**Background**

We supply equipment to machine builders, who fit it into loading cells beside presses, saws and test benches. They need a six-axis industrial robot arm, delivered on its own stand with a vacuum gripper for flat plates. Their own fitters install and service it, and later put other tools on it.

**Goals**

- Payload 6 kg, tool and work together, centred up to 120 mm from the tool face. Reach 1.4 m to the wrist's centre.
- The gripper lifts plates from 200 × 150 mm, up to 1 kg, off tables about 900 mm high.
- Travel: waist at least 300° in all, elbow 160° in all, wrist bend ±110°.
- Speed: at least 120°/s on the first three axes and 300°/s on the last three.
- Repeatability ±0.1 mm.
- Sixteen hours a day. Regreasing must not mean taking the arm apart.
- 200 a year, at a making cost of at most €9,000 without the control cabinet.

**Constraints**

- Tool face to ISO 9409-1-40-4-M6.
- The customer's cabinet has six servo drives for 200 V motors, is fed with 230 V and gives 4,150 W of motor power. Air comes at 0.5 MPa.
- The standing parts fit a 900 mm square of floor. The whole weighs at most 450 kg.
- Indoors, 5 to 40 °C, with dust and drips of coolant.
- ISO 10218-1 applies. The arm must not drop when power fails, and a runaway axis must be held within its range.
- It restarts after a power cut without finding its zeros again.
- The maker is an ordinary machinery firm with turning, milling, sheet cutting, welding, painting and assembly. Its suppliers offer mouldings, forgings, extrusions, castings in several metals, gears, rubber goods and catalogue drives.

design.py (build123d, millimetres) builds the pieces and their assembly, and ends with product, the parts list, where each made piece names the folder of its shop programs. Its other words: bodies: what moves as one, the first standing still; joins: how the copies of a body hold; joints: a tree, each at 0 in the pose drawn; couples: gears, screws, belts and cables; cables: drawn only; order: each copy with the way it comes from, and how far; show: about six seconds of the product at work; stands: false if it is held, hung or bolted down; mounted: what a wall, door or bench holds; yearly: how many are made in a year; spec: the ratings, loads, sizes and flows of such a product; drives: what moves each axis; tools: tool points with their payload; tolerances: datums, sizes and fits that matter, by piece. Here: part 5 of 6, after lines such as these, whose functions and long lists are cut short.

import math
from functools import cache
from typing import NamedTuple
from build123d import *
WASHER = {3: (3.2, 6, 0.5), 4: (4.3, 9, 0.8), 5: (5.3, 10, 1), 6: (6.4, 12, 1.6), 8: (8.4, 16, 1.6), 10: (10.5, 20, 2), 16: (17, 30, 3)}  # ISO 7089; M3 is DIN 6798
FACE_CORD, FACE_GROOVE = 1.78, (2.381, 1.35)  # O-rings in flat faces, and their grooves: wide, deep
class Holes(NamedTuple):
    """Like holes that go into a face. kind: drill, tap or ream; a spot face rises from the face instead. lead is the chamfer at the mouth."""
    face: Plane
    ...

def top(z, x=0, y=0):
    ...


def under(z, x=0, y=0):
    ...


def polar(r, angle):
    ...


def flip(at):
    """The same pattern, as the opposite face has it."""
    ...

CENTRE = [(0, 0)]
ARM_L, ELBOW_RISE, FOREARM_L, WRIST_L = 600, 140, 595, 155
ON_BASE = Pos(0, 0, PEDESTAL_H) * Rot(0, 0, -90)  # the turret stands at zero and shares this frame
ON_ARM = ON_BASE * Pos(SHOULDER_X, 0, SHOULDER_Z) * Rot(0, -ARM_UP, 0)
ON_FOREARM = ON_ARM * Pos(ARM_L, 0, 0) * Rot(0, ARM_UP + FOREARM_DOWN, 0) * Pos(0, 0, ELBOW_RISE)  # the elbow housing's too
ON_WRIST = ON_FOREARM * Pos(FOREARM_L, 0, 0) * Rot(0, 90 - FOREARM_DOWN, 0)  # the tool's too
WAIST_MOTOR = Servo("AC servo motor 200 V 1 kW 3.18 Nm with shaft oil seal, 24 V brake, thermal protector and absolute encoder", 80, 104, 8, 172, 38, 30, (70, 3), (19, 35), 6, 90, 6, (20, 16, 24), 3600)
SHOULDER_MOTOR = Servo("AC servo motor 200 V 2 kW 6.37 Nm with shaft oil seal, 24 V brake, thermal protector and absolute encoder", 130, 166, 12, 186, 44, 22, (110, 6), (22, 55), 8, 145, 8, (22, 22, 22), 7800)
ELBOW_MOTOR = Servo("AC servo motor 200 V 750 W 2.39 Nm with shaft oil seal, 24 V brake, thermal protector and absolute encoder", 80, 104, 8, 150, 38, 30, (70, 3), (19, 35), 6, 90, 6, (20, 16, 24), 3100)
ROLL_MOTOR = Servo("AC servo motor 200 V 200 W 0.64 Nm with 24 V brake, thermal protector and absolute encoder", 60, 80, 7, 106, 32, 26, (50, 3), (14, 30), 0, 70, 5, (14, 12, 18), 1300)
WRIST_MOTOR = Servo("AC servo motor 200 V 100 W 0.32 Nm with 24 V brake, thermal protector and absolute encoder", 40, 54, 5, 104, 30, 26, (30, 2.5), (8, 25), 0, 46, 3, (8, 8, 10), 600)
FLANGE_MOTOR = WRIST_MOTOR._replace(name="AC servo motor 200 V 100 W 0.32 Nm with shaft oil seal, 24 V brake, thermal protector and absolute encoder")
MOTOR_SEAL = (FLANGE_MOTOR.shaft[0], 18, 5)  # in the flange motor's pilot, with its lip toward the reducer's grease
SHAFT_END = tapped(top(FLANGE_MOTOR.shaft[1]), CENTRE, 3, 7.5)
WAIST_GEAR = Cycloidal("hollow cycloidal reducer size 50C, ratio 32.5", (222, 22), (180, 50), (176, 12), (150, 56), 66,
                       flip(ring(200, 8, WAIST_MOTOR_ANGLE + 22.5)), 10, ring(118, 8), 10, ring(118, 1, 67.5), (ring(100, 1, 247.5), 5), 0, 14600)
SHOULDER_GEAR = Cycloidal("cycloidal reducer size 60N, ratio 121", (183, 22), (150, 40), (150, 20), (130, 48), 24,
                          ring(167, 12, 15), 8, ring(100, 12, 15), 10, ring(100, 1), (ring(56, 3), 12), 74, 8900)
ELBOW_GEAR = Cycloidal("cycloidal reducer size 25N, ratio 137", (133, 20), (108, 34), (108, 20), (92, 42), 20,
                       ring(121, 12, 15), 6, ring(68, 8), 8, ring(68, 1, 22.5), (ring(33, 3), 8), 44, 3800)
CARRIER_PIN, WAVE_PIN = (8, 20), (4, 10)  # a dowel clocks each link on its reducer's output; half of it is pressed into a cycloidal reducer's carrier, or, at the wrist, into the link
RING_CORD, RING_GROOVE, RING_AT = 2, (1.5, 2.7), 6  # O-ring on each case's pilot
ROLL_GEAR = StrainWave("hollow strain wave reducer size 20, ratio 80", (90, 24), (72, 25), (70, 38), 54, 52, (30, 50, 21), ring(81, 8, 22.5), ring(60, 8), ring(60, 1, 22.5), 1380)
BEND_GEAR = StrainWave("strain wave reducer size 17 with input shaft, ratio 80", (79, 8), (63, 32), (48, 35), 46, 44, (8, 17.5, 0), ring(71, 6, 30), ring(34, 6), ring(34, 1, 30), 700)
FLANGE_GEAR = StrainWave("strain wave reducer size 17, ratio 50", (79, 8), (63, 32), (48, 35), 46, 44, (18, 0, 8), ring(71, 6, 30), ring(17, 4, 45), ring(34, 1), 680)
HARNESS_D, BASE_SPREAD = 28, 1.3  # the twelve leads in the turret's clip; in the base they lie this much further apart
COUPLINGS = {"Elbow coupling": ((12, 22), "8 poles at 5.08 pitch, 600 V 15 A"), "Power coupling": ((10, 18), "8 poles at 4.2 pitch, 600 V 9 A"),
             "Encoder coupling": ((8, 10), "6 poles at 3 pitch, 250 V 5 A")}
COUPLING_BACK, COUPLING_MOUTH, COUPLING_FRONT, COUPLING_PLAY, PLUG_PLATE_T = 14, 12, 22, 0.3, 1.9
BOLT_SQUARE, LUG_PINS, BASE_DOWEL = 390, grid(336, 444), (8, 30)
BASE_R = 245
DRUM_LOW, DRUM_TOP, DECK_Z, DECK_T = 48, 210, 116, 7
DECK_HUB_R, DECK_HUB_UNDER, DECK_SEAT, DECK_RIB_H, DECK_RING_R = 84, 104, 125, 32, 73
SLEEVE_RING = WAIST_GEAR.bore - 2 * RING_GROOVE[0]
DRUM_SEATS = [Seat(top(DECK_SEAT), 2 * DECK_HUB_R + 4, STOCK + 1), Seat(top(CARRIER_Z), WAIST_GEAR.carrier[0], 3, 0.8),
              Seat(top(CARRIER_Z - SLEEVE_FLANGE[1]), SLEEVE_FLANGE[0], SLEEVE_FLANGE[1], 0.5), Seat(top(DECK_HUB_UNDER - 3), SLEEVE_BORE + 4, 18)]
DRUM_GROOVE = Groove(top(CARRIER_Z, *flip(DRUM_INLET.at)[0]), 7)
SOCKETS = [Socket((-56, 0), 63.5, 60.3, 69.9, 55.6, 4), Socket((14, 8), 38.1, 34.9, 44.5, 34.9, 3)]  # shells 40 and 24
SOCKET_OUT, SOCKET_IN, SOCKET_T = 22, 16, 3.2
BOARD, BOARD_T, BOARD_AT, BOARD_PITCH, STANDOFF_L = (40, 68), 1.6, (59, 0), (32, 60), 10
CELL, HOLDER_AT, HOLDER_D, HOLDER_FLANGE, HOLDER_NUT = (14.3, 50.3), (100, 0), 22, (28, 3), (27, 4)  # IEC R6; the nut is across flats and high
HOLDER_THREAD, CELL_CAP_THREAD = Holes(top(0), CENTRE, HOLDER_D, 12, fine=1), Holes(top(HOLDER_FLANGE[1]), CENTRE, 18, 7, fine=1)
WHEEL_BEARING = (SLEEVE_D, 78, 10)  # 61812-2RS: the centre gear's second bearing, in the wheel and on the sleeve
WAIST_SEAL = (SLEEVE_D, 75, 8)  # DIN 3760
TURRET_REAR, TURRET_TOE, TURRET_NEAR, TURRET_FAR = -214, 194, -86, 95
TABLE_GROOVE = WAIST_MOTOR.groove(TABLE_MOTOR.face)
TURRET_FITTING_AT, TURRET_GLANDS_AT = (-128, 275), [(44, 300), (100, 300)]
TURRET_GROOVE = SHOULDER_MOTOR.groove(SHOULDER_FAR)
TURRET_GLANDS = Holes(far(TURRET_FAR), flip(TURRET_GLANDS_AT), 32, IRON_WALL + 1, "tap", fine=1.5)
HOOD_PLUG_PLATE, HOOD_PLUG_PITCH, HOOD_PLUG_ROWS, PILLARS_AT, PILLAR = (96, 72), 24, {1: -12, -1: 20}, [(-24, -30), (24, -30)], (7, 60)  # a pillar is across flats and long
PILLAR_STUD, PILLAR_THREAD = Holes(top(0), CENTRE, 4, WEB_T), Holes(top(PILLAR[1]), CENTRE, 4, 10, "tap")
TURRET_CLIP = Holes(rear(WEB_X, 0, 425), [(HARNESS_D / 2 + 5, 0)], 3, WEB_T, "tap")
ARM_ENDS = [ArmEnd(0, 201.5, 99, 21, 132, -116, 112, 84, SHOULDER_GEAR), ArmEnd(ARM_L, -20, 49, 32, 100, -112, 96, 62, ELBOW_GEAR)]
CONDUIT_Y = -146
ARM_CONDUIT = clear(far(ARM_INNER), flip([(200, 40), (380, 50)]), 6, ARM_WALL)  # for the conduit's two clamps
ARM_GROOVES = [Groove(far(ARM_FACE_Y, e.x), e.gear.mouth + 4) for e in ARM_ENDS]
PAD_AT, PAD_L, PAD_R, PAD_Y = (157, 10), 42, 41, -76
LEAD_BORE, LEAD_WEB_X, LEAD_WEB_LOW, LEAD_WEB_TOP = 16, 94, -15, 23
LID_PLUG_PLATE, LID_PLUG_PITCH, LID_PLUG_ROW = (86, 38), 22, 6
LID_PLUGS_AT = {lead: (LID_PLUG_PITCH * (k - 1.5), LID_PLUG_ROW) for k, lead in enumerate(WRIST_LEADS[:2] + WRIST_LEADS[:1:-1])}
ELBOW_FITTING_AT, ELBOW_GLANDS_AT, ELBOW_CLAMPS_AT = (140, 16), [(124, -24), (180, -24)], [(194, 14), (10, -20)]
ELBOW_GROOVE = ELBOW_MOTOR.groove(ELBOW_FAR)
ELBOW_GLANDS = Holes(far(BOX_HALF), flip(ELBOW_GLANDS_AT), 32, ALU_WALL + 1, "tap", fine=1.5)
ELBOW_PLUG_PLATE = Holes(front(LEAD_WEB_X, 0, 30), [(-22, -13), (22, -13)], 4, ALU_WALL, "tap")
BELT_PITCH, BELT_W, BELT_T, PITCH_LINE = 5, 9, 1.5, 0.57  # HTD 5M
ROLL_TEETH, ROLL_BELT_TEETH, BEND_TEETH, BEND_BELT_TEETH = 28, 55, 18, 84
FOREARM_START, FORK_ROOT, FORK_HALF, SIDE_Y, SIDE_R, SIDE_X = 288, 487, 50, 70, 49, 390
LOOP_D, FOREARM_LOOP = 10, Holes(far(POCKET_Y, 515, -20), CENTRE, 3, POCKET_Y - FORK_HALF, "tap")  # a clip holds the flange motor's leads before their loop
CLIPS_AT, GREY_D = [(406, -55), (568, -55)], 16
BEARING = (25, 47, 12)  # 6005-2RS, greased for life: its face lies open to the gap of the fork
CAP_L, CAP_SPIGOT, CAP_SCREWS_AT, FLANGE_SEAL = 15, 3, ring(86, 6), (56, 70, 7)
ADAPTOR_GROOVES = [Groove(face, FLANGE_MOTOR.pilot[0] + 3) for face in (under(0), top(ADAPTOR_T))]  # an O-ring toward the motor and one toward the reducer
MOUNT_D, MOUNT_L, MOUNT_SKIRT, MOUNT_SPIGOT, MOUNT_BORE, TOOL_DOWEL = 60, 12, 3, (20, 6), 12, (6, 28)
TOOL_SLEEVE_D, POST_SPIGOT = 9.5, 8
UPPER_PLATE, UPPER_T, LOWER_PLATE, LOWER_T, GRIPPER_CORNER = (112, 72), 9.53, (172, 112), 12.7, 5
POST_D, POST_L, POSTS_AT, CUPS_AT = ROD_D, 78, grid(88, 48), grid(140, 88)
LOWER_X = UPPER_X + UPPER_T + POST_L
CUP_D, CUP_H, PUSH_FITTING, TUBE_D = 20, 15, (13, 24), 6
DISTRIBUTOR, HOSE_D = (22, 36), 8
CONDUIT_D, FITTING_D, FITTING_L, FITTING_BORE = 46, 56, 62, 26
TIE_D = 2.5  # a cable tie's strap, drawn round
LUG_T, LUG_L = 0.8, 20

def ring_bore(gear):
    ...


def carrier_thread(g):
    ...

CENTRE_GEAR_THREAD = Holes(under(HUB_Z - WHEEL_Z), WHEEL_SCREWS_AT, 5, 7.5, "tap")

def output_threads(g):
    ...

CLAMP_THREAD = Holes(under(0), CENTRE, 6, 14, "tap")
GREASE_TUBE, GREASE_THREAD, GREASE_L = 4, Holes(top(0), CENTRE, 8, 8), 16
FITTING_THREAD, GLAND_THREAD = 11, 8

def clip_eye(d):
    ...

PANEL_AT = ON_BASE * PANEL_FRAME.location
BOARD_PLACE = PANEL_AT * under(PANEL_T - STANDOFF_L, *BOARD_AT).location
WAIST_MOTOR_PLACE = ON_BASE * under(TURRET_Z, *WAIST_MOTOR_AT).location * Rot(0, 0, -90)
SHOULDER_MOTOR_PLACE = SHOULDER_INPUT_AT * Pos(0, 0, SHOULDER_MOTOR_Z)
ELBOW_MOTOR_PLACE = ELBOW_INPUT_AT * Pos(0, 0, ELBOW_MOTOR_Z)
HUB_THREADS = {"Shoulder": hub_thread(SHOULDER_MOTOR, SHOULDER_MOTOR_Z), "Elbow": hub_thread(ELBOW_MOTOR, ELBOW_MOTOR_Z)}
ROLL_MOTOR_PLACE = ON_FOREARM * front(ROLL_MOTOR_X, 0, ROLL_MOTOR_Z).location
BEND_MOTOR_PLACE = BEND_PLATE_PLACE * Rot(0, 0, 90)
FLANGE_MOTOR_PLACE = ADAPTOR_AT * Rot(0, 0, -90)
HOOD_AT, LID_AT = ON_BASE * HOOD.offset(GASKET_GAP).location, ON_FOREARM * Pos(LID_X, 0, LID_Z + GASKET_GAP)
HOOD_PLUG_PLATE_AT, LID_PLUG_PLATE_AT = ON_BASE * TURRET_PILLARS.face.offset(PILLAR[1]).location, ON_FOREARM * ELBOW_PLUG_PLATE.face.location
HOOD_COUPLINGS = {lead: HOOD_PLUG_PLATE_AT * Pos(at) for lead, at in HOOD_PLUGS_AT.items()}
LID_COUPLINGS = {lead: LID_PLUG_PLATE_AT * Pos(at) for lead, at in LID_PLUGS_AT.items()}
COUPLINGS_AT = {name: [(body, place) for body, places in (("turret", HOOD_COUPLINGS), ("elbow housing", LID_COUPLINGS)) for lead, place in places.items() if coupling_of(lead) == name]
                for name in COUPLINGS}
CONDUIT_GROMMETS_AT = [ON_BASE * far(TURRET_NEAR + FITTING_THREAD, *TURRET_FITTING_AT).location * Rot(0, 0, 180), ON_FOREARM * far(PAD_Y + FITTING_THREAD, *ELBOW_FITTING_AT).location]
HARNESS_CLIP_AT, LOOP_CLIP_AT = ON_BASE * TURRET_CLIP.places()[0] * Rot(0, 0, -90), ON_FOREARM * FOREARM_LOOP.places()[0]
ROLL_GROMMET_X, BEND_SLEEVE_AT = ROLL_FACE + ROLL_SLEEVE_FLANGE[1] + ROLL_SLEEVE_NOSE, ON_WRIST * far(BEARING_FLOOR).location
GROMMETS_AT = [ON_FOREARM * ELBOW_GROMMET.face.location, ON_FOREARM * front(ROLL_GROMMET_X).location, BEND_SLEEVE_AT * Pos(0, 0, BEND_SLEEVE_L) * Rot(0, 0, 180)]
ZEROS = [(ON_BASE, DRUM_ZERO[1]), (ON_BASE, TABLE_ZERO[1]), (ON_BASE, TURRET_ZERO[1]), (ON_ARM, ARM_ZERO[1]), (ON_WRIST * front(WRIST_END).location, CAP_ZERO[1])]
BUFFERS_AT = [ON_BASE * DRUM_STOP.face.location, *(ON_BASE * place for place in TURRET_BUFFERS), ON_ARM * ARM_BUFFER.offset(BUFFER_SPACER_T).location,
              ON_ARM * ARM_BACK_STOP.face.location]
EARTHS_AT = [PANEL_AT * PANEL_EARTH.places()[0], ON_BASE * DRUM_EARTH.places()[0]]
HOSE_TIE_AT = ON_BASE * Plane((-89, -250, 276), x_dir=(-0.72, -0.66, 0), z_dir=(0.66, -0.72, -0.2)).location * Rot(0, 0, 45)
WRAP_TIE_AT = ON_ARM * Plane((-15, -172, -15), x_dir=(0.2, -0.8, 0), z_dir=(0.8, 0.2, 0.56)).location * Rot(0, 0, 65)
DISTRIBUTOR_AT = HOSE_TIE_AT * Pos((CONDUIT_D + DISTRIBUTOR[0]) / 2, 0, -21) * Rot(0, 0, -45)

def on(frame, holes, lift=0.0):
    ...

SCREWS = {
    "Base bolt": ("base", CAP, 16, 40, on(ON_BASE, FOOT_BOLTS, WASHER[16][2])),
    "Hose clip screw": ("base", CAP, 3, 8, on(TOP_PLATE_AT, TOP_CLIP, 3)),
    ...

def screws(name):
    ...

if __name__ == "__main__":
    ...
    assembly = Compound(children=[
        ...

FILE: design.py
        *screws("Bend plate screw"),  # Bend plate screw
        *screws("Near cover screw"),  # Near cover screw
        *screws("Far cover screw"),  # Far cover screw
        *screws("Loop clip screw"),  # Loop clip screw
        *screws("Clip screw"),  # Clip screw
        *screws("Bend pulley screw"),  # Bend pulley screw
        *screws("Bend motor pulley screw"),  # Bend motor pulley screw
        *screws("Wrist screw"),  # Wrist screw
        *screws("Flange motor screw"),  # Flange motor screw
        *screws("Hub screw"),  # Hub screw
        *screws("Output plug"),  # Output plug
        *screws("Flange case screw"),  # Flange case screw
        *screws("Cap screw"),  # Cap screw
        *screws("Cap zero screw"),  # Cap zero screw
        *screws("Flange screw"),  # Flange screw
        *screws("Tool screw"),  # Tool screw
        *screws("Upper post screw"),  # Upper post screw
        *screws("Lower post screw"),  # Lower post screw
    ])


# ================================================================ the product

GREEN, GREY, BLACK = "#8aad0c paint", "#b3b7ae paint", "#1c1d1f paint"
IRON, CAST_ALU, ALU, SHEET_ALU, MILD = "cast iron", "aluminium A356", "aluminium 6061-T6", "aluminium 5052-H32", "mild steel S235"
MADE = {
    "Floor plate": (MILD, BLACK), "Column": (MILD, BLACK), "Gusset": (MILD, BLACK), "Top plate": (MILD, BLACK),
    "Base foot": (IRON, GREY), "Base drum": (IRON, GREY), "Turntable": (IRON, GREY), "Turret": (IRON, GREEN),
    "Connector plate": (MILD, "zinc steel"), "Battery board": ("FR4", "green plastic"), "Buffer": ("rubber NBR", "#dcd77e plastic"),
    "Buffer core": (MILD, "steel"), "Buffer spacer": (MILD, GREEN),
    "Waist sleeve": ("steel C45", "steel"), "Waist wheel": ("case-hardening steel 16MnCr5", "steel"), "Waist pinion": ("case-hardening steel 16MnCr5", "steel"),
    "Turret cover": (SHEET_ALU, GREEN), "Upper arm": (CAST_ALU, GREEN), "Elbow housing": (CAST_ALU, GREEN), "Elbow cover": (SHEET_ALU, GREEN),
    "Elbow nose": (CAST_ALU, GREEN), "Roll motor plate": (MILD, "zinc steel"), "Motor spacer": (ALU, "aluminium"), "Roll pulley": (ALU, "aluminium"),
    "Roll motor pulley": (ALU, "aluminium"), "Roll sleeve": ("acetal (POM)", "white plastic"), "Forearm": (CAST_ALU, GREEN), "Fork plate": (SHEET_ALU, GREEN),
    "Side cover": (CAST_ALU, GREEN), "Bend motor plate": (MILD, "zinc steel"), "Bend pulley": (ALU, "aluminium"), "Stub axle": ("steel C45", "steel"),
    "Wrist body": (CAST_ALU, GREEN), "Motor adaptor": (ALU, "aluminium"), "Wrist cap": (ALU, GREEN), "Tool flange": ("alloy steel 42CrMo4", "nickel"),
    "Gripper mount": (ALU, "aluminium"), "Upper plate": ("acrylic", "clear"), "Lower plate": ("acrylic", "clear"),
    "Gripper post": (ALU, "aluminium"), "Cup stem": ("brass C360", "nickel"),
    **{f"{name} gasket": ("rubber NBR", "black rubber") for name in ("Turret", "Elbow", "Side")},
    **{f"{name} gasket": ("foam", "black rubber") for name in ("Connector", "Fork", "Base")},  # closed-cell EPDM
    "Bend sleeve": ("acetal (POM)", "white plastic"), "Zero plate": ("stainless steel 304", "stainless steel"),
    "Stop pin": (MILD, "zinc steel"), "Thick buffer": ("rubber NBR", "#dcd77e plastic"), "Turret plug plate": (SHEET_ALU, "aluminium"), "Elbow plug plate": (SHEET_ALU, "aluminium"),
}
MOTORS = {"Waist": WAIST_MOTOR, "Shoulder": SHOULDER_MOTOR, "Elbow": ELBOW_MOTOR, "Roll": ROLL_MOTOR, "Bend": WRIST_MOTOR, "Flange": FLANGE_MOTOR}
CYCLOIDALS = {"Waist": WAIST_GEAR, "Shoulder": SHOULDER_GEAR, "Elbow": ELBOW_GEAR}
WAVES = {"Roll": ROLL_GEAR, "Bend": BEND_GEAR, "Flange": FLANGE_GEAR}
GROOVES = {"Waist": TABLE_GROOVE, "Shoulder": TURRET_GROOVE, "Elbow": ELBOW_GROOVE}
INPUTS = {"Waist": "Waist centre gear", "Shoulder": "Shoulder input gear", "Elbow": "Elbow input gear"}
SCREW_FINISHES = ({f"{name} zero screw": "stainless steel" for name in ("Drum", "Turret", "Arm", "Cap")}
                  | {f"{name} screw": GREEN for name in ("Lid", "Nose", "Spacer", "Near cover", "Far cover")})  # their heads are painted with the arm


def threads(holes, male=False):
    return [{"male": male, "d": holes.d, "pitch": holes.pitch, "from": list(p.position), "to": list((p * Pos(0, 0, -holes.depth)).position)} for p in holes.places()]


def unit(name, grams, finish="steel", material="steel", **more):
    return {"bought": name, "grams": round(grams, 1), "finish": finish, "material": material, **more}


def bought():
    """Each unit's catalogue mass is shared among its parts."""
    pieces = {name: {"bought": f"{standard} M{m}x{length}", "finish": SCREW_FINISHES.get(name, "blackened steel")} for name, (_, standard, m, length, _) in SCREWS.items()}
    for axis, m in MOTORS.items():
        for part, share, finish in (("stator", 0.58, "black paint"), ("rotor", 0.2, "steel"), ("brake", 0.18, "black paint"), ("encoder", 0.04, "black plastic")):
            pieces[f"{axis} motor {part}"] = unit(f"{m.name}, {axis.lower()} axis", share * m.grams, finish)
        if m is FLANGE_MOTOR:
            pieces[f"{axis} motor rotor"]["threads"] = threads(SHAFT_END)
    for axis, g in CYCLOIDALS.items():
        pieces[f"{axis} reducer case"] = unit(g.name, 0.36 * g.grams)
        pieces[f"{axis} reducer carrier"] = unit(g.name, 0.53 * g.grams, threads=threads(carrier_thread(g)))
        pieces[f"{axis} main bearing"] = unit(g.name, 0.025 * g.grams, "chrome")
        pieces[INPUTS[axis]] = unit(g.name, 0.06 * g.grams, "blackened steel", threads=threads(HUB_THREADS.get(axis, CENTRE_GEAR_THREAD)))
        pieces[f"{axis} motor O-ring"] = {"bought": f"ORING {GROOVES[axis].d}x{FACE_CORD}", "material": "rubber NBR"}
        pieces[f"{axis} O-ring"] = {"bought": f"ORING {ring_bore(g)}x{RING_CORD}", "material": "rubber NBR"}
    for axis, g in WAVES.items():
        pieces[f"{axis} circular spline"] = unit(g.name, 0.495 * g.grams)
        pieces[f"{axis} cross roller bearing"] = unit(g.name, 0.045 * g.grams, "chrome")
        pieces[f"{axis} flexspline"] = unit(g.name, 0.31 * g.grams, threads=[thread for holes in output_threads(g) for thread in threads(holes)])
        pieces[f"{axis} wave generator"] = unit(g.name, 0.15 * g.grams, "blackened steel")
    return pieces | {
        "Foot dowel": {"bought": "ISO2338 8x24"}, "Turret dowel": {"bought": "ISO2338 8x24"}, "Nose dowel": {"bought": "ISO2338 6x16"},
        "Flange pin": {"bought": "ISO2338 5x12"},
        **{name: {"bought": "ISO2338 {}x{}".format(*size)}
           for name, size in (("Tool dowel", TOOL_DOWEL), ("Base dowel", BASE_DOWEL), ("Carrier dowel", CARRIER_PIN), ("Output dowel", WAVE_PIN))},
        **{f"{name} washer": {"bought": f"ISO7089 M{m}"} for name, m in (("Shoulder", 10), ("Elbow", 8), ("Stem", 8), ("Spacer", 5))},
        **{f"{name} O-ring": {"bought": f"ORING {groove.d}x{FACE_CORD}", "material": "rubber NBR"}
           for name, groove in (("Inlet", DRUM_GROOVE), ("Shoulder carrier", ARM_GROOVES[0]), ("Elbow carrier", ARM_GROOVES[1]), ("Adaptor", ADAPTOR_GROOVES[0]))},
        **{f"Wheel bearing {side} ring": unit("sealed deep groove ball bearing 61812-2RS, {}x{}x{}".format(*WHEEL_BEARING), grams, "chrome") for side, grams in (("inner", 35), ("outer", 70))},
        "Hood lock washer": unit("serrated lock washer DIN 6798 M5", 0.4, "zinc steel"), "Cover lock washer": unit("serrated lock washer DIN 6798 M3", 0.1, "zinc steel"),
        "Tool sleeve": unit(f"compression limiter for M6, {TOOL_SLEEVE_D} x {UPPER_T}", 2.7),
        "Grease nipple": unit(f"bulkhead grease nipple M8 for {GREASE_TUBE} mm tube", 8, "zinc steel", threads=threads(GREASE_THREAD, True)),
        "Grease union": unit(f"straight union M8 for {GREASE_TUBE} mm tube", 10, "brass", "brass", threads=threads(GREASE_THREAD, True)),
        "Deck grommet": unit(f"split cable grommet for a {DRUM_SEATS[3].d} bore, twelve leads", 24, "black rubber", "rubber NBR"),
        "Lead grommet": unit(f"split cable grommet for a {LEAD_BORE} bore, four leads", 2, "black rubber", "rubber NBR"),
        "Conduit grommet": unit(f"split cable grommet for a {FITTING_BORE} bore, eight leads", 4, "black rubber", "rubber NBR"),
        "Conduit clamp": unit(f"hinged conduit clamp {CONDUIT_D} mm with M6 foot", 16, "black plastic", "PA6", threads=threads(CLAMP_THREAD)),
        "Harness clip": unit(f"P-clip {HARNESS_D} mm", 3, "white plastic", "PA6"), "Loop clip": unit(f"P-clip {LOOP_D} mm", 1, "white plastic", "PA6"),
        "Standoff": {"bought": f"STANDOFF M3x{STANDOFF_L}"}, "Tool washer": {"bought": "ISO7089 M6"}, "Post washer": {"bought": "ISO7089 M5"},
        "Base washer": {"bought": "ISO7089 M16"}, "Sleeve O-ring": {"bought": f"ORING {SLEEVE_RING:g}x{RING_CORD}", "material": "rubber NBR"},
        "Earth lock washer": unit("serrated lock washer DIN 6798 M4", 0.3, "zinc steel"), "Earth lug": unit("ring cable lug M4", 2, "tin", "copper"),
        "Gland": unit("split cable gland M32x1.5 for leads with plugs, with slit insert", 22, "black plastic", "PA6", threads=threads(Holes(top(0), CENTRE, 32, GLAND_THREAD, fine=1.5), True)),
        **{f"Wrist bearing {side} ring": unit("sealed deep groove ball bearing 6005-2RS, {}x{}x{}".format(*BEARING), grams, "chrome") for side, grams in (("inner", 25), ("outer", 55))},
        "Waist seal": unit("radial shaft seal {}x{}x{} NBR".format(*WAIST_SEAL), 18, "black rubber", "rubber NBR"),
        "Flange seal": unit("radial shaft seal {}x{}x{} NBR".format(*FLANGE_SEAL), 15, "black rubber", "rubber NBR"),
        "Flange motor seal": unit("radial shaft seal {}x{}x{} NBR".format(*MOTOR_SEAL), 2, "black rubber", "rubber NBR"),  # it comes in the motor
        "Roll belt": unit(f"timing belt HTD {BELT_PITCH * ROLL_BELT_TEETH}-5M-{BELT_W}", 10, "black rubber", "rubber CR"),
        "Bend belt": unit(f"timing belt HTD {BELT_PITCH * BEND_BELT_TEETH}-5M-{BELT_W}", 15, "black rubber", "rubber CR"),
        "Power socket": unit("round panel socket 40-9 with flange gasket, keyed, 500 V, 47 poles: 22 of 23 A, 24 of 13 A, one of 46 A", 190, "dark grey paint", "aluminium"),
        "Encoder socket": unit("round panel socket 24-28 with flange gasket, keyed, 24 poles, 13 A", 55, "dark grey paint", "aluminium"),
        **{name: unit(f"keyed latching panel connector, socket and plug, {poles}", 0.04 * wide * high, "white plastic", "PA6") for name, ((wide, high), poles) in COUPLINGS.items()},
        "Pillar": unit(f"hexagon spacer M4 x {PILLAR[1]}, male and female", 19, "zinc steel", threads=threads(PILLAR_STUD, True) + threads(PILLAR_THREAD)),
        "Cell": {"bought": "CELL AA"},  # ER14505, 3.6 V
        "Cell holder": unit("panel holder for one AA cell, with flange gasket", 14, "black plastic", "PA6", threads=threads(HOLDER_THREAD, True) + threads(CELL_CAP_THREAD)),
        "Cell cap": unit("screw cap of the cell holder, with seal and sprung contact", 5, "black plastic", "PA6", threads=threads(CELL_CAP_THREAD, True)),
        "Holder nut": unit(f"panel nut M{HOLDER_D}x1", 2, "black plastic", "PA6", threads=threads(HOLDER_THREAD._replace(face=top(HOLDER_NUT[1]), depth=HOLDER_NUT[1]))),
        "Conduit fitting": unit(f"conduit gland M32x1.5, bore {FITTING_BORE}", 60, "black plastic", "PA6", threads=threads(Holes(top(0), CENTRE, 32, FITTING_THREAD, fine=1.5), True)),
        "Conduit clip": unit(f"P-clip {GREY_D} mm", 2, "white plastic", "PA6"),
        "Hose clip": unit(f"P-clip {HOSE_D} mm", 1, "white plastic", "PA6"),
        "Ejector": unit("vacuum ejector with 24 V 1 W supply valve, 24 V 1 W blow-off valve, check valve and vacuum switch", 180, "aluminium", "aluminium"),
        "Push fitting": unit(f"push-in fitting {TUBE_D} mm, female M8", 12, "brass", "brass", threads=threads(Holes(under(0), CENTRE, 8, 10))),
        "Distributor": unit(f"push-in distributor, {HOSE_D} mm to four {TUBE_D} mm", 14, "black plastic", "PA6"),
        "Suction cup": unit(f"suction cup {CUP_D} mm", 1.5, "light grey rubber", "silicone"),
    }


def every(name, count=None):
    return [f"{name}-{k + 1}" for k in range(count or len(SCREWS[name][4]))]


def one(*names):
    return [f"{name}-1" for name in names]


def spot(frame, *point):
    return list((frame * Pos(*point)).position)


def way(frame, *direction):
    return list((Location((0, 0, 0), frame.orientation) * Pos(*direction)).position)


def motor_fixed(axis):
    return one(f"{axis} motor stator", f"{axis} motor brake", f"{axis} motor encoder")


def case_of(axis):
    return one(f"{axis} reducer case") + every(f"{axis} main bearing", 2) if axis in CYCLOIDALS else one(f"{axis} circular spline", f"{axis} cross roller bearing")


def couplings_on(body):
    return [f"{name}-{k + 1}" for name, places in COUPLINGS_AT.items() for k, (carrier, _) in enumerate(places) if carrier == body]


def buffer_of(k):
    return [f"Buffer core-{k}", ["Thick buffer-1", *every("Buffer", 2), "Thick buffer-2", "Thick buffer-3"][k - 1]]

BODIES = {
    "base": [],
    "turret": one("Turntable", "Turret", "Waist O-ring", "Shoulder O-ring", "Waist seal", "Stop pin", "Turret gasket", "Turret cover", "Turret plug plate", "Conduit fitting", "Conduit grommet")
    + one("Waist motor O-ring", "Shoulder motor O-ring", "Distributor", "Harness clip", "Hood lock washer") + buffer_of(2) + buffer_of(3)
    + ["Gland-1", "Gland-2", "Zero plate-2", "Zero plate-3"] + every("Pillar", 2) + couplings_on("turret")
    + every("Turret dowel", 2) + case_of("Waist") + case_of("Shoulder") + motor_fixed("Waist") + motor_fixed("Shoulder"),
    "waist wheel": one("Waist centre gear", "Waist wheel", "Wheel bearing outer ring"),
    "waist rotor": one("Waist motor rotor", "Waist pinion"),
    "shoulder rotor": one("Shoulder motor rotor", "Shoulder input gear"),
    "upper arm": one("Upper arm", "Shoulder reducer carrier", "Elbow reducer carrier", "Buffer spacer", "Shoulder carrier O-ring", "Elbow carrier O-ring")
    + buffer_of(4) + buffer_of(5) + ["Carrier dowel-2", "Carrier dowel-3", "Zero plate-4"] + every("Shoulder washer", 12) + every("Elbow washer", 8) + every("Conduit clamp", 2),
    "elbow housing": one("Elbow housing", "Elbow O-ring", "Elbow motor O-ring", "Elbow gasket", "Elbow cover", "Elbow nose", "Roll motor plate", "Roll belt")
    + couplings_on("elbow housing") + ["Elbow plug plate-1", "Conduit grommet-2"]
    + ["Conduit fitting-2", "Gland-3", "Gland-4", "Lead grommet-1", "Earth lock washer-3"] + every("Nose dowel", 2) + every("Motor spacer", 4) + every("Spacer washer", 4)
    + case_of("Elbow") + case_of("Roll") + motor_fixed("Elbow") + motor_fixed("Roll"),
    "elbow rotor": one("Elbow motor rotor", "Elbow input gear"),
    "roll input": one("Roll wave generator", "Roll pulley"),
    "roll rotor": one("Roll motor rotor", "Roll motor pulley"),
    "forearm": one("Forearm", "Roll flexspline", "Roll sleeve", "Fork gasket", "Fork plate", "Bend motor plate", "Bend belt", "Stub axle", "Wrist bearing inner ring")
    + one("Output dowel", "Loop clip", "Cover lock washer") + ["Lead grommet-2"] + every("Side gasket", 2) + every("Side cover", 2) + every("Conduit clip", 2) + case_of("Bend") + motor_fixed("Bend"),
    "bend input": one("Bend wave generator", "Bend pulley"),
    "bend rotor": ["Bend motor rotor-1", "Bend pulley-2"],
    "wrist": one("Wrist body", "Bend flexspline", "Wrist bearing outer ring", "Motor adaptor", "Wrist cap", "Flange seal", "Flange motor seal", "Bend sleeve")
    + every("Adaptor O-ring", 2) + ["Output dowel-2", "Lead grommet-3", "Zero plate-5"] + case_of("Flange") + motor_fixed("Flange"),
    "flange rotor": one("Flange motor rotor", "Flange wave generator"),
    "tool": one("Flange flexspline", "Flange pin", "Tool flange", "Tool dowel", "Gripper mount", "Upper plate", "Lower plate")
    + [copy for name in ("Gripper post", "Cup stem", "Push fitting", "Suction cup", "Tool washer", "Tool sleeve") for copy in every(name, 4)]
    + every("Post washer", 8) + every("Stem washer", 8),
}


def hinge(name, on_body, moves, frame, axis=(0, 0, 1), limits=None):
    return {"name": name, "type": "hinge", "on": on_body, "moves": moves, "at": spot(frame, 0, 0, 0), "axis": way(frame, *axis), **({"range": limits} if limits else {})}


def geared(follows, drive, ratio, first, second):
    return {"follows": follows, "drive": drive, "ratio": ratio, "between": one(first, second), "unit": True}


def drive(axis, rated, peak, speed):
    return {"joint": axis.lower(), "by": one(f"{axis} motor stator", f"{axis} motor rotor"), "rated": rated, "peak": peak, "speed": speed, "brake": True}


def put(copies, frame, direction, travel):
    return {"put": copies, "from": way(frame, *direction), "travel": travel}


def fit(*names):
    """Drives screws home, each along its own axis."""
    steps = []
    for name in names:
        _, _, _, length, places = SCREWS[name]
        sides = {}
        for copy, place in zip(every(name), places):
            sides.setdefault(tuple(round(v, 3) for v in way(place, 0, 0, 1)), []).append((copy, place))
        steps += [put([copy for copy, _ in side], side[0][1], (0, 0, 1), length + 2) for side in sides.values()]
    return steps


def group(name, *steps):
    return {"group": name, "steps": list(steps)}


def first(*copies):
    return {"put": list(copies)}


def motor(axis):
    return motor_fixed(axis) + one(f"{axis} motor rotor")


def reducer(axis):
    return case_of(axis) + (one(f"{axis} reducer carrier") if axis in CYCLOIDALS else one(f"{axis} flexspline", f"{axis} wave generator"))


def moulded_buffer(k):
    core, rubber = buffer_of(k)
    return group(f"buffer {k}", first(core), put([rubber], BUFFERS_AT[k - 1], (0, 0, 1), 40))  # it comes out of the mould on its core


def zero_mark(k):
    frame, holes = ZEROS[k - 1]
    return put([f"Zero plate-{k}"], frame * holes.face.location, (0, 0, 1), 5)


def through_window(k, end, along):
    """A conduit clamp comes in by a window, and along the inside of the arm to its screw."""
    u, v = polar(along, end.way + 180)
    (x, z), = flip(ARM_CONDUIT.at[k - 1:k])
    return {"put": [f"Conduit clamp-{k}"], "path": [way(ON_ARM, *move) for move in ((0, -18, 0), (end.x + u - x, 0, v - z), (0, -90, 0))]}


def fitting(k):
    return group(f"fitting {k}", first(f"Conduit fitting-{k}"), put([f"Conduit grommet-{k}"], CONDUIT_GROMMETS_AT[k - 1], (0, 0, 1), 12))


def plug_plate(name, body, frame):
    return group(name.lower(), first(f"{name}-1"), put(couplings_on(body), frame, (0, 0, -1), COUPLING_FRONT + 3))


def geared_motor(axis, frame):
    return group(f"{axis.lower()} motor", first(*motor(axis)), put(one(INPUTS[axis]), frame, (0, 0, 1), 60), *fit(f"{axis} gear screw"))


X, Y, Z, BACK, NEAR, BELOW = (1, 0, 0), (0, 1, 0), (0, 0, 1), (-1, 0, 0), (0, -1, 0), (0, 0, -1)
ORDER = [
    first("Floor plate-1"), put(one("Column"), ON_BASE, Z, 30), put(every("Gusset", 4), ON_BASE, Z, 30), put(one("Top plate"), ON_BASE, Z, 30),
    put(one("Ejector", "Hose clip"), ON_BASE, BELOW, 20), *fit("Ejector screw", "Hose clip screw"), put(every("Base dowel", 2), ON_BASE, Z, 15),
    group("waist wheel", first("Waist wheel-1"), put(one("Wheel bearing inner ring", "Wheel bearing outer ring"), ON_BASE, Z, 15)),
    group("waist reducer", first(*reducer("Waist"), "Waist centre gear-1"), put(["Carrier dowel-1"], ON_BASE, BELOW, 15), put(["@waist wheel"], ON_BASE, Z, 20), *fit("Wheel screw"),
          {"put": one("Waist O-ring"), "in_place": "opened"}),
    group("waist motor", first(*motor("Waist")), put(one("Waist pinion"), ON_BASE, BELOW, 35), *fit("Waist pinion screw")),
    *[moulded_buffer(k + 1) for k in range(len(BUFFERS_AT))],
    group("drum", first("Base drum-1"), put(["@buffer 1"], ON_BASE, Z, 20), *fit("Waist buffer screw", "Deck plug"), put(one("Inlet O-ring"), ON_BASE, Z, 10),
          put(one("Grease union", "Deck grommet"), ON_BASE, BELOW, 15), put(one("Grease nipple"), ON_BASE, Y, 20), zero_mark(1), *fit("Drum zero screw"),
          put(["Earth lock washer-2"], ON_BASE, BACK, 125), put(["Earth lug-2"], ON_BASE, BACK, 125), *fit("Drum earth screw")),
    group("sleeve", first("Waist sleeve-1"), {"put": one("Sleeve O-ring"), "in_place": "opened"}),
    group("foot", first("Base foot-1"), put(every("Foot dowel", 2), ON_BASE, Z, 20), put(["Base gasket-1"], ON_BASE, Z, 10), put(["Base gasket-2"], ON_BASE, BELOW, 10)),
    group("waist", first("Turntable-1"), put(one("Waist seal"), ON_BASE, BELOW, 55), put(["@waist reducer"], ON_BASE, BELOW, 60), *fit("Waist case screw"),
          put(one("Waist motor O-ring"), ON_BASE, Z, 15), put(["@waist motor"], ON_BASE, Z, 50), *fit("Waist motor screw", "Waist grease plug", "Turntable plug"),
          put(every("Turret dowel", 2), ON_BASE, Z, 20), put(one("Turret"), ON_BASE, Z, 190), *fit("Turret screw"), zero_mark(2), zero_mark(3), *fit("Turret zero screw"),
          put(["@sleeve"], ON_BASE, BELOW, 130), put(["@drum"], ON_BASE, BELOW, 110), *fit("Waist carrier screw"), put(one("Stop pin"), ON_BASE, Z, 100), *fit("Stop pin screw"),
          put(["@foot"], ON_BASE, BELOW, 30), *fit("Foot screw")),
    put(["@waist"], ON_BASE, Z, 30), put(every("Base washer", 4), ON_BASE, Z, 10), *fit("Base bolt"),
    group("shoulder reducer", first(*reducer("Shoulder")), {"put": one("Shoulder O-ring"), "in_place": "opened"}, put(["Carrier dowel-2"], ON_BASE, NEAR, 15)),
    put(["@shoulder reducer"], ON_BASE, NEAR, 160), *fit("Shoulder case screw", "Shoulder grease plug"), put(one("Shoulder motor O-ring"), ON_BASE, Y, 50),
    geared_motor("Shoulder", SHOULDER_MOTOR_PLACE), put(["@shoulder motor"], ON_BASE, Y, 170), *fit("Shoulder motor screw"),
    put(["@buffer 2"], ON_BASE, NEAR, 20), put(["@buffer 3"], ON_BASE, NEAR, 20), *fit("Shoulder buffer screw", "Transport screw"),
    fitting(1), put(["@fitting 1"], ON_BASE, NEAR, 15), put(["Gland-1", "Gland-2"], ON_BASE, Y, 12),
    put(one("Harness clip"), ON_BASE, BACK, 230), *fit("Harness clip screw"), put(every("Pillar", 2), ON_BASE, BACK, 150),
    plug_plate("Turret plug plate", "turret", HOOD_PLUG_PLATE_AT), put(["@turret plug plate"], ON_BASE, BACK, 150), *fit("Hood plate screw"),
    group("upper arm", first("Upper arm-1"), put(one("Buffer spacer"), ON_ARM, Y, 20), put(["@buffer 4"], ON_ARM, Y, 20), *fit("Elbow buffer screw", "Arm plug"),
          put(["@buffer 5"], ON_ARM, Y, 20), through_window(1, ARM_ENDS[0], 75), through_window(2, ARM_ENDS[1], 25), *fit("Back buffer screw", "Conduit clamp screw", "Inlet plug"),
          put(one("Shoulder carrier O-ring", "Elbow carrier O-ring"), ON_ARM, Y, 10), zero_mark(4), *fit("Arm zero screw")),
    put(["@upper arm"], ON_ARM, NEAR, 60), put(every("Shoulder washer", 12), ON_ARM, NEAR, 90), *fit("Shoulder carrier screw"),
    group("elbow reducer", first(*reducer("Elbow")), {"put": one("Elbow O-ring"), "in_place": "opened"}, put(["Carrier dowel-3"], ON_BASE, NEAR, 15)),
    geared_motor("Elbow", ELBOW_MOTOR_PLACE), fitting(2), plug_plate("Elbow plug plate", "elbow housing", LID_PLUG_PLATE_AT),
    group("elbow", first("Elbow housing-1"), put(["@elbow reducer"], ON_FOREARM, NEAR, 160), *fit("Elbow case screw", "Elbow grease plug"),
          put(one("Elbow motor O-ring"), ON_FOREARM, Y, 10), put(["@elbow motor"], ON_FOREARM, Y, 140),
          *fit("Elbow motor screw", "Elbow plug"), put(["@fitting 2"], ON_FOREARM, NEAR, 15), put(["Gland-3", "Gland-4"], ON_FOREARM, Y, 12),
          put(every("Nose dowel", 2), ON_FOREARM, X, 15), put(["Lead grommet-1"], ON_FOREARM, X, 155),
          {"put": ["@elbow plug plate"], "path": [way(ON_FOREARM, *move) for move in ((30, 0, 0), (0, 0, -40), (135, 0, 0))]}, *fit("Lid plate screw")),
    put(["@elbow"], ON_ARM, Y, 60), put(every("Elbow washer", 8), ON_ARM, NEAR, 90), *fit("Elbow carrier screw"),
    group("roll motor", first(*motor("Roll")), put(one("Roll motor plate"), ON_FOREARM, X, 35), *fit("Roll motor screw"),
          put(one("Roll motor pulley"), ON_FOREARM, X, 20), *fit("Roll motor pulley screw"), put(every("Motor spacer", 4), ON_FOREARM, X, 20), *fit("Roll plate screw")),
    group("nose", first("Elbow nose-1"), put(reducer("Roll"), ON_FOREARM, X, 85), *fit("Roll case screw"), put(one("Roll pulley"), ON_FOREARM, BACK, 20),
          *fit("Roll pulley screw"), put(["@roll motor"], ON_FOREARM, BACK, 45), put(every("Spacer washer", 4), ON_FOREARM, X, 10), *fit("Spacer screw"),
          {"put": one("Roll belt"), "in_place": "wound"}),
    put(["@nose"], ON_FOREARM, X, 150), *fit("Nose screw"),
    group("roll sleeve", first("Roll sleeve-1"), put(["Lead grommet-2"], ON_FOREARM, X, 15)),
    group("forearm", first("Forearm-1"), put(["@roll sleeve"], ON_FOREARM, BACK, 70), put(["Output dowel-1"], ON_FOREARM, BACK, 30)),
    put(["@forearm"], ON_FOREARM, X, 100), *fit("Forearm screw"),
    put(one("Fork gasket"), ON_FOREARM, X, 165), put(one("Fork plate"), ON_FOREARM, X, 165), *fit("Fork plate screw"),
    group("wrist body", first("Wrist body-1"), put(["Output dowel-2"], ON_FOREARM, NEAR, 30)),
    put(["@wrist body"], ON_FOREARM, X, 110), put(reducer("Bend"), ON_FOREARM, NEAR, 50), *fit("Bend case screw", "Wrist screw"),
    put(["Bend pulley-1"], ON_FOREARM, NEAR, 20), *fit("Bend pulley screw"),
    group("bend motor", first(*motor("Bend")), put(one("Bend motor plate"), ON_FOREARM, NEAR, 30), *fit("Bend motor screw"),
          put(["Bend pulley-2"], ON_FOREARM, NEAR, 20), *fit("Bend motor pulley screw")),
    # The bend motor is plugged outside the near window, on its leads' spare loop, or later through the far one.
    put(["@bend motor"], ON_FOREARM, NEAR, 125), *fit("Bend plate screw"), {"put": one("Bend belt"), "in_place": "wound"},
    group("flange drive", first(*motor("Flange")), put(one("Flange motor seal"), ON_WRIST, X, 30), put(["Adaptor O-ring-1"], ON_WRIST, X, 30), put(one("Motor adaptor"), ON_WRIST, X, 30),
          *fit("Flange motor screw"), put(["Adaptor O-ring-2"], ON_WRIST, X, 25), put(reducer("Flange"), ON_WRIST, X, 30),
          put(one("Hub screw"), ON_WRIST, X, 25), *fit("Output plug")),
    put(["@flange drive"], ON_WRIST, X, 145), *fit("Flange case screw"),
    # The flange motor is plugged through the open bearing seat; sleeve and stub axle then go on over its leads.
    group("stub axle", first("Stub axle-1"), put(one("Wrist bearing inner ring", "Wrist bearing outer ring"), ON_FOREARM, NEAR, 15)),
    put(one("Bend sleeve"), ON_FOREARM, Y, 45), put(["@stub axle"], ON_FOREARM, Y, 40), *fit("Stub axle screw"),
    put(["Lead grommet-3", "Loop clip-1"], ON_FOREARM, Y, 20), *fit("Loop clip screw"),
    put(one("Wrist cap"), ON_WRIST, X, 20), *fit("Cap screw"), zero_mark(5), *fit("Cap zero screw"),
    group("tool flange", first("Tool flange-1"), put(one("Flange pin"), ON_WRIST, BACK, 15)),
    put(one("Flange seal"), ON_WRIST, X, 15), put(["@tool flange"], ON_WRIST, X, 20), *fit("Flange screw"),
    put(["Side gasket-1"], ON_FOREARM, NEAR, 20), put(["Side cover-1"], ON_FOREARM, NEAR, 20), *fit("Near cover screw"),
    put(["Side gasket-2"], ON_FOREARM, Y, 20), put(["Side cover-2"], ON_FOREARM, Y, 20), put(one("Cover lock washer"), ON_FOREARM, Y, 15), *fit("Far cover screw"),
    put(every("Conduit clip", 2), ON_FOREARM, Z, 15), *fit("Clip screw"),
    put(one("Elbow gasket"), LID_AT, Z, 15), put(one("Elbow cover"), LID_AT, Z, 15), put(["Earth lock washer-3"], LID_AT, Z, 10), *fit("Lid screw"),
    put(one("Turret gasket"), HOOD_AT, Z, 15), put(one("Turret cover"), HOOD_AT, Z, 15), put(one("Hood lock washer"), HOOD_AT, Z, 10), *fit("Hood screw"),
    group("panel", first("Connector plate-1"), put(every("Standoff", 4), PANEL_AT, Z, 15), put(one("Power socket", "Encoder socket"), PANEL_AT, Z, 25),
          *fit("Power socket screw", "Socket screw"), put(one("Earth lock washer"), PANEL_AT, BELOW, 10), put(one("Earth lug"), PANEL_AT, BELOW, 10),
          *fit("Earth screw"), put(one("Battery board"), PANEL_AT, BELOW, 15), *fit("Board screw"), put(one("Cell holder"), PANEL_AT, Z, 60), put(one("Holder nut"), PANEL_AT, BELOW, 55)),
    put(one("Connector gasket"), PANEL_AT, Z, 15), put(["@panel"], PANEL_AT, Z, 45), *fit("Panel screw"), put(one("Cell"), PANEL_AT, Z, 55), put(one("Cell cap"), PANEL_AT, Z, 15),
    group("gripper mount", first("Gripper mount-1"), put(one("Tool dowel"), ON_WRIST, X, 25)), put(["@gripper mount"], ON_WRIST, X, 25),
    group("gripper frame", first("Upper plate-1"), put(every("Gripper post", 4), ON_WRIST, X, 15), put(every("Post washer", 4), ON_WRIST, BACK, 10), *fit("Upper post screw")),
    put(["@gripper frame"], ON_WRIST, X, 20), put(every("Tool sleeve", 4), ON_WRIST, X, 15), put(every("Tool washer", 4), ON_WRIST, X, 10), *fit("Tool screw"),
    group("cups", first("Lower plate-1"), put(every("Stem washer", 4), ON_WRIST, X, 10), put(every("Cup stem", 4), ON_WRIST, X, 28),
          put(every("Stem washer", 8)[4:], ON_WRIST, BACK, 12), put(every("Push fitting", 4), ON_WRIST, BACK, 12), put(every("Suction cup", 4), ON_WRIST, X, 10)),
    put(["@cups"], ON_WRIST, X, 35), put(every("Post washer", 8)[4:], ON_WRIST, X, 10), *fit("Lower post screw"),
    put(one("Distributor"), ON_BASE, NEAR, 30),  # its collets grip the tubes, and a tie holds it to the black conduit; neither is a join
]

FRAMES = {"base": ON_BASE, "turret": ON_BASE, "upper arm": ON_ARM, "elbow housing": ON_FOREARM, "forearm": ON_FOREARM, "wrist": ON_WRIST, "tool": ON_WRIST}


def run(body, *stations, frame=None):
    """Stations of a cable, each a point and a heading in the body's frame."""
    frame = frame or FRAMES[body]
    return [[body, spot(frame, *point), way(frame, *Vector(heading).normalized())] for point, heading in stations]


def beside(route, across, u, v, lay=0):
    """The stations of what lies at (u, v) in a bundle. across is the bundle's u at the route's start; from each station to the next it twists by lay."""
    side, last, stations = Vector(across), Vector(route[0][2]), []
    for body, point, heading in route:
        ahead = Vector(heading)
        side -= (last + ahead) * (side.dot(ahead) / (1 + last.dot(ahead)))
        stations.append([body, list(Vector(point) + side * u + ahead.cross(side) * v), heading])
        side, last = side.rotate(Axis((0, 0, 0), ahead), lay), ahead
    return stations


def plugged(body, place, m, side):
    return run(body, (m.socket(side) + Vector(0, m.plug[1] / 2, 0), NEAR), frame=place)


def coupled(body, place, front_side, heading):
    """Where a lead meets a coupling's plug, in front of the plate, or its socket behind it."""
    return run(body, ((0, 0, COUPLING_FRONT if front_side else -COUPLING_BACK), heading), frame=place)


def socket_back(k, u=0, v=0):
    return run("base", ((SOCKETS[k].at[0] + u, SOCKETS[k].at[1] + v, -SOCKET_IN), BELOW), frame=PANEL_AT)


def board_plug(at, heading):
    return run("base", ((*at, BOARD_T), heading), frame=BOARD_PLACE)


def earth_lug(k):
    return run("base", ((LUG_L, 0, WASHER[4][2] + 2.5), BACK), frame=EARTHS_AT[k])


def from_base(lead):
    """From its socket, round the service bow under the deck and up the sleeve; the 310 mm from the deck's grommet to the turret's clip take the twist."""
    (x, y), clip = lead.waist, TURRET_CLIP.face.origin.Z
    u, v = BASE_SPREAD * x, BASE_SPREAD * y
    return (socket_back(lead.side < 0, 5 * lead.side - u, v) + beside(SERVICE_BOW, way(ON_BASE, *NEAR), u, v) + run("base", ((u, v, DECK_HUB_UNDER - 8), Z), ((u, v, DECK_Z), Z))
            + run("turret", ((x, y, clip - 5), Z), ((x, y, clip + 4), Z), *FROM_CLIP[lead[:2]]))


def through_gland(body, holes, lead):
    return run(body, ((0, 0, -GLAND_THREAD - 1), Z), ((0, 0, 21), Z), frame=on(FRAMES[body], holes)[(lead.side > 0) == (body == "turret")])


def through_arm(lead):
    """From its coupling under the hood, down beside the waist motor, and along the conduit, in which the bundle is laid by 16 degrees from station to station."""
    (u, v), (x, z), bend = lead.conduit, TURRET_FITTING_AT, 38
    grommet_y = TURRET_NEAR + FITTING_THREAD + 2
    return (coupled("turret", HOOD_COUPLINGS[lead], True, Z) + run("turret", *TO_CONDUIT[lead[:2]], *[((x + u, grommet_y + bend - v, z + up), BELOW) for up in (100, bend)], ((x + u, grommet_y, z + v), NEAR))
            + beside(CONDUIT, way(ON_BASE, *X), u, v, CONDUIT_LAY)[:-1] + run("elbow housing", ((u, v, -35), Z), ((u, v, 2), Z), frame=CONDUIT_GROMMETS_AT[1]) + run("elbow housing", *IN_ELBOW[lead[:2]]))


def through_roll(lead):
    """From its coupling, round to the web's grommet, and along the axis; the 245 mm to the sleeve's grommet take the twist."""
    (y, z), (column, _) = lead.roll, LID_PLUGS_AT[lead]
    height = ELBOW_PLUG_PLATE.face.origin.Z + LID_PLUG_ROW
    turn = Vector(0, y - column, z - height)
    return (coupled("elbow housing", LID_COUPLINGS[lead], False, BELOW)
            + run("elbow housing", ((LEAD_WEB_X - COUPLING_BACK - turn.length / 2, (y + column) / 2, (z + height) / 2), turn), ((LEAD_WEB_X - COUPLING_BACK, y, z), X), ((LEAD_WEB_X + 4, y, z), X))
            + run("forearm", ((ROLL_GROMMET_X - 10, y, z), X), ((ROLL_GROMMET_X + 2, y, z), X), *IN_FOREARM[lead[:2]]))


def to_flange_motor(side):
    """Through the clip under the far cover, once round in a loop that winds and unwinds with the bend, and down the sleeve."""
    r, y, back = 31 + 4 * side, 81, 18
    turns = [((0, -r), X), ((r, 0), Z), ((0, r), BACK), ((-back, r), BACK), ((-back - r + 15.5, 15.5), BELOW), ((-back, -4 * side), X)]
    loop = [((FOREARM_L + u, y, v), heading) for (u, v), heading in turns]
    eye = Vector(clip_eye(LOOP_D)) + Vector(0, 0, 2.3 * side)
    return (run("forearm", (eye, X), frame=LOOP_CLIP_AT) + run("forearm", *loop)
            + run("wrist", ((-3 * side, -3 * side, 2), BELOW), ((-3 * side, -3 * side, -8), BELOW), frame=GROMMETS_AT[2]) + plugged("wrist", FLANGE_MOTOR_PLACE, FLANGE_MOTOR, side))


def lengths_of(lead):
    """The lead's lengths from plug to plug: one for waist and shoulder, two for elbow and roll, three for the wrist."""
    m, side, base = MOTORS[lead.axis], lead.side, from_base(lead)
    if lead.axis == "Waist":
        return [base + plugged("turret", WAIST_MOTOR_PLACE, m, side)]
    if lead.axis == "Shoulder":
        return [base + through_gland("turret", TURRET_GLANDS, lead) + plugged("turret", SHOULDER_MOTOR_PLACE, m, side)]
    base, arm = base + coupled("turret", HOOD_COUPLINGS[lead], False, Z), through_arm(lead)
    if lead.axis == "Elbow":
        return [base, arm + through_gland("elbow housing", ELBOW_GLANDS, lead) + plugged("elbow housing", ELBOW_MOTOR_PLACE, m, side)]
    if lead.axis == "Roll":
        return [base, arm + plugged("elbow housing", ROLL_MOTOR_PLACE, m, side)]
    end = plugged("forearm", BEND_MOTOR_PLACE, m, side) if lead.axis == "Bend" else to_flange_motor(side)
    return [base, arm + coupled("elbow housing", LID_COUPLINGS[lead], True, BELOW), through_roll(lead) + end]


def cable(d, finish, route):
    return {"d": d, "finish": finish, "through": route}


def cable_tie(body, frame, d):
    """Once round the black conduit and round what lies beside it, d across."""
    r, small, apart = (CONDUIT_D + TIE_D) / 2, (d + TIE_D) / 2, (CONDUIT_D + d) / 2
    return cable(TIE_D, "white plastic", run(body, ((-r, 0, 0), NEAR), ((0, -r, 0), X), ((apart, -small - 1, 0), (1, 0.6, 0)), ((apart + small, 0, 0), Y),
                                             ((apart, small + 1, 0), (-1, 0.6, 0)), ((0, r, 0), BACK), ((-r, 0, 0), NEAR), frame=frame))


def conduit_tie(body, frame):
    """Once round the black conduit alone."""
    return cable(TIE_D, "white plastic", run(body, *[((*polar((CONDUIT_D + TIE_D) / 2, turn), 0), (*polar(1, turn + 90), 0)) for turn in range(0, 361, 60)], frame=frame))


def air_tube(cup, start, *stations):
    """From the distributor through the grey wrap, and in a bow of 560 to 650 mm, 40 more than the whole ranges of bend and flange draw, to its cup."""
    seat = run("turret", ((0, 0, DISTRIBUTOR[1] - 14), Z), frame=DISTRIBUTOR_AT)
    return cable(TUBE_D, "black plastic", beside(seat + GREY_CONDUIT, way(DISTRIBUTOR_AT, *X), *start) + run("wrist", *stations) + run("tool", ((LOWER_X - PUSH_FITTING[1] - 8, *CUPS_AT[cup]), X), ((LOWER_X - 13, *CUPS_AT[cup]), X)))


(FIT_X, FIT_Z), (PAD_X, PAD_Z), GREY_Y, GREY_Z = TURRET_FITTING_AT, ELBOW_FITTING_AT, CLIPS_AT[0][1] + clip_eye(GREY_D)[1], SIDE_R - 1 + clip_eye(GREY_D)[2]
GREY_END = (FOREARM_L + 18, GREY_Y + 4, GREY_Z - 3)
CONDUIT = (run("turret", ((FIT_X, TURRET_NEAR - 24, FIT_Z), NEAR), ((FIT_X, TURRET_NEAR - FITTING_L, FIT_Z), NEAR))
           + run("turret", ((0, 0, 0), Z), frame=HOSE_TIE_AT) + run("turret", ((5, -292, 252), (1, -0.05, 0))) + run("upper arm", ((0, 0, 0), Z), frame=WRAP_TIE_AT)
           + run("upper arm", *[((x, CONDUIT_Y, z), X) for x, z in flip(ARM_CONDUIT.at)], ((ARM_L, -175, 20), (1, -0.38, -0.22)))
           + run("elbow housing", ((PAD_X, PAD_Y - FITTING_L, PAD_Z), Y), ((PAD_X, PAD_Y - 24, PAD_Z), Y)))
# Inside the upper arm the grey wrap lies in a free loop beside the black conduit. It gives 250 mm through the elbow's window, of which the roll's whole range draws 150
WRAP_LOOP = [((x + polar(62, turn - 90)[0], y, 66 + polar(62, turn - 90)[1]), (polar(1, turn)[0], 0, polar(1, turn)[1]))
             for x, y, turns in ((340, -164, [0]), (340, -172, [45]), (340, -180, range(90, 181, 45)), (250, -182, range(180, 361, 45)), (380, -182, [0])) for turn in turns]
GREY_CONDUIT = (run("turret", ((0, 0, DISTRIBUTOR[1]), Z), frame=DISTRIBUTOR_AT) + run("turret", ((30, -325, 256), (1, 0.1, 0.1)))
                + run("upper arm", (((CONDUIT_D + GREY_D) / 2, 0, 0), Z), frame=WRAP_TIE_AT)
                + run("upper arm", ((200, -160, 2), (1, 0, 0.05)), *WRAP_LOOP, ((480, -162, -2), (1, 0.1, -0.1)), ((ARM_L - 10, -162, -30), (1, -0.05, -0.32)))
                + run("elbow housing", ((222, -163, -14), (1, 0.3, 0.55)))
                + run("forearm", ((CLIPS_AT[0][0], GREY_Y, GREY_Z), (1, 0.03, 0.04)), ((487, GREY_Y + 3, GREY_Z + 9), X), ((CLIPS_AT[1][0], GREY_Y, GREY_Z), X), (GREY_END, (1, 0.1, -0.15))))
CONDUIT_LAY = 16
SERVICE_BOW = run("base", ((-BASE_R - 10, 0, 87), X), ((-165, -45, 52), (0.6, -0.8, -0.2)), ((-65, -140, 45), X), ((0, -78, 42), Y), ((0, -52, 42), Y))  # 170 mm to spare, for the connector plate

# Where the leads part from their bundles, by motor and side: points and headings in the link's frame
FROM_CLIP = {
    ("Waist", 1): [((-5, 26, 469), (-0.1, 0.8, 0.4)), ((-6, 46, 472), (0, 1, -0.2)), ((-1, 69, 455), (0.3, 0.5, -1)), ((3, 71, 430), (0, -0.2, -1))],
    ("Waist", -1): [((-8, 26, 456), (0, 0.9, 0.4)), ((-13, 70, 439), (0, 0.8, -0.9)), ((-13, 75, 416), (0.1, -0.3, -1)), ((-11, 63, 401), (0.1, -0.9, -0.5))],
    ("Shoulder", 1): [((9, 40, 466), (0, 0.9, 0.1)), ((8, 82, 436), (-0.1, 0.3, -1)), ((44, 60, 359), (0.8, -0.1, -1)), ((88, 59, 310), (0.9, 0.7, -0.8))],
    ("Shoulder", -1): [((4, 36, 457), (0.2, 1, 0.1)), ((7, 56, 449), (0.1, 0.6, -0.7)), ((27, 62, 345), (0.4, 0, -0.8)), ((39, 61, 318), (0.2, 0.3, -1))],
    ("Elbow", 1): [((-4, -35, 506), (-1, -0.5, 1))],
    ("Elbow", -1): [((-9, -32, 478), (-0.8, -0.8, 0.6))],
    ("Roll", 1): [((4, -7, 475), (-0.3, -0.4, 1))],
    ("Roll", -1): [((-13, -15, 478), (-0.8, 0, 0.7))],
    ("Bend", 1): [((2, 4, 455), (-0.4, 0.4, 1))],
    ("Bend", -1): [((-6, 0, 452), (-0.1, 0.4, 0.8))],
    ("Flange", 1): [((2, 12, 478), (-0.3, 0.1, 0.9))],
    ("Flange", -1): [((-9, 6, 445), (0.1, 0.6, 0.9))],
}
TO_CONDUIT = {
    ("Elbow", 1): [((-112, -44, 423), (-0.2, 0.2, -0.9))],
    ("Elbow", -1): [((-103, -39, 418), (-0.4, 0, -0.9))],
    ("Roll", 1): [((-103, -22, 463), (-0.2, -0.1, -0.8))],
    ("Roll", -1): [((-103, -29, 431), (-0.7, -0.6, -0.9))],
    ("Bend", 1): [((-99, -13, 456), (-0.1, -0.5, -0.9))],
    ("Bend", -1): [((-102, -14, 425), (-0.3, -0.2, -0.9))],
    ("Flange", 1): [((-93, 5, 475), (-0.1, -0.3, -1))],
    ("Flange", -1): [((-97, -1, 432), (-0.8, -0.6, -0.9))],
}
IN_ELBOW = {
    ("Elbow", 1): [((134, -14, 11), (-0.5, 1, 0.2)), ((121, 25, -7), (0, 0.5, -0.8))],
    ("Elbow", -1): [((157, -25, 13), (0.2, 1, 0.1)), ((165, 11, 4), (0.2, 1, -0.7))],
    ("Roll", 1): [((131, -25, 19), (0.3, 0.8, 0)), ((135, -1, 15), (-0.1, 0.9, -0.5)), ((131, 10, 1), (-0.2, 0.2, -0.8))],
    ("Roll", -1): [((134, -39, 13), (-1, 1, -1)), ((121, -23, -2), (-0.9, 1, -0.4))],
    ("Bend", 1): [((133, -40, 30), (-0.9, 1, 0.9))],
    ("Bend", -1): [((141, -41, 27), (-0.5, 1, 0.2))],
    ("Flange", 1): [((134, -43, 21), (0.2, 1, -0.1)), ((139, -28, 23), (0.2, 0.8, 0.3))],
    ("Flange", -1): [((137, -52, 28), (0.2, 1, 0.4)), ((139, -33, 35), (0, 1, 0.1))],
}
IN_FOREARM = {  # the bend motor's leads loop out through the far window, with 70 mm more than they need when the motor is drawn out
    ("Bend", 1): [((373, 4, -12), (0.7, 0.9, -0.6)), ((385, 79, -13), (-0.7, 0.4, 0.8)), ((379, 80, -4), (-0.5, -0.2, 1)), ((373, 66, 11), (-0.1, -0.8, 0.3)), ((378, 34, 8), (0.2, -1, -0.2))],
    ("Bend", -1): [((391, 34, -2), (0.7, 1, 0.1)), ((425, 62, 4), (0.2, 0.9, -0.3)), ((422, 74, -2), (-0.6, 0.7, -0.5)), ((380, 49, -19), (-0.1, -0.8, 0.1)), ((386, 31, -10), (0.8, -0.8, 0.6))],
    ("Flange", 1): [((372, 8, -8), (1, 0.3, -0.2)), ((414, 47, -20), (1, 0.5, -0.2)), ((457, 62, -14), (1, 0.3, 0))],
    ("Flange", -1): [((387, 21, 14), (1, 1, 0.4)), ((412, 47, 11), (1, 0.7, 0.1)), ((480, 62, 0), (1, 0, -0.1))],
}
POWER, SIGNAL, EARTH = "orange plastic", "grey plastic", "#7fae2c plastic"
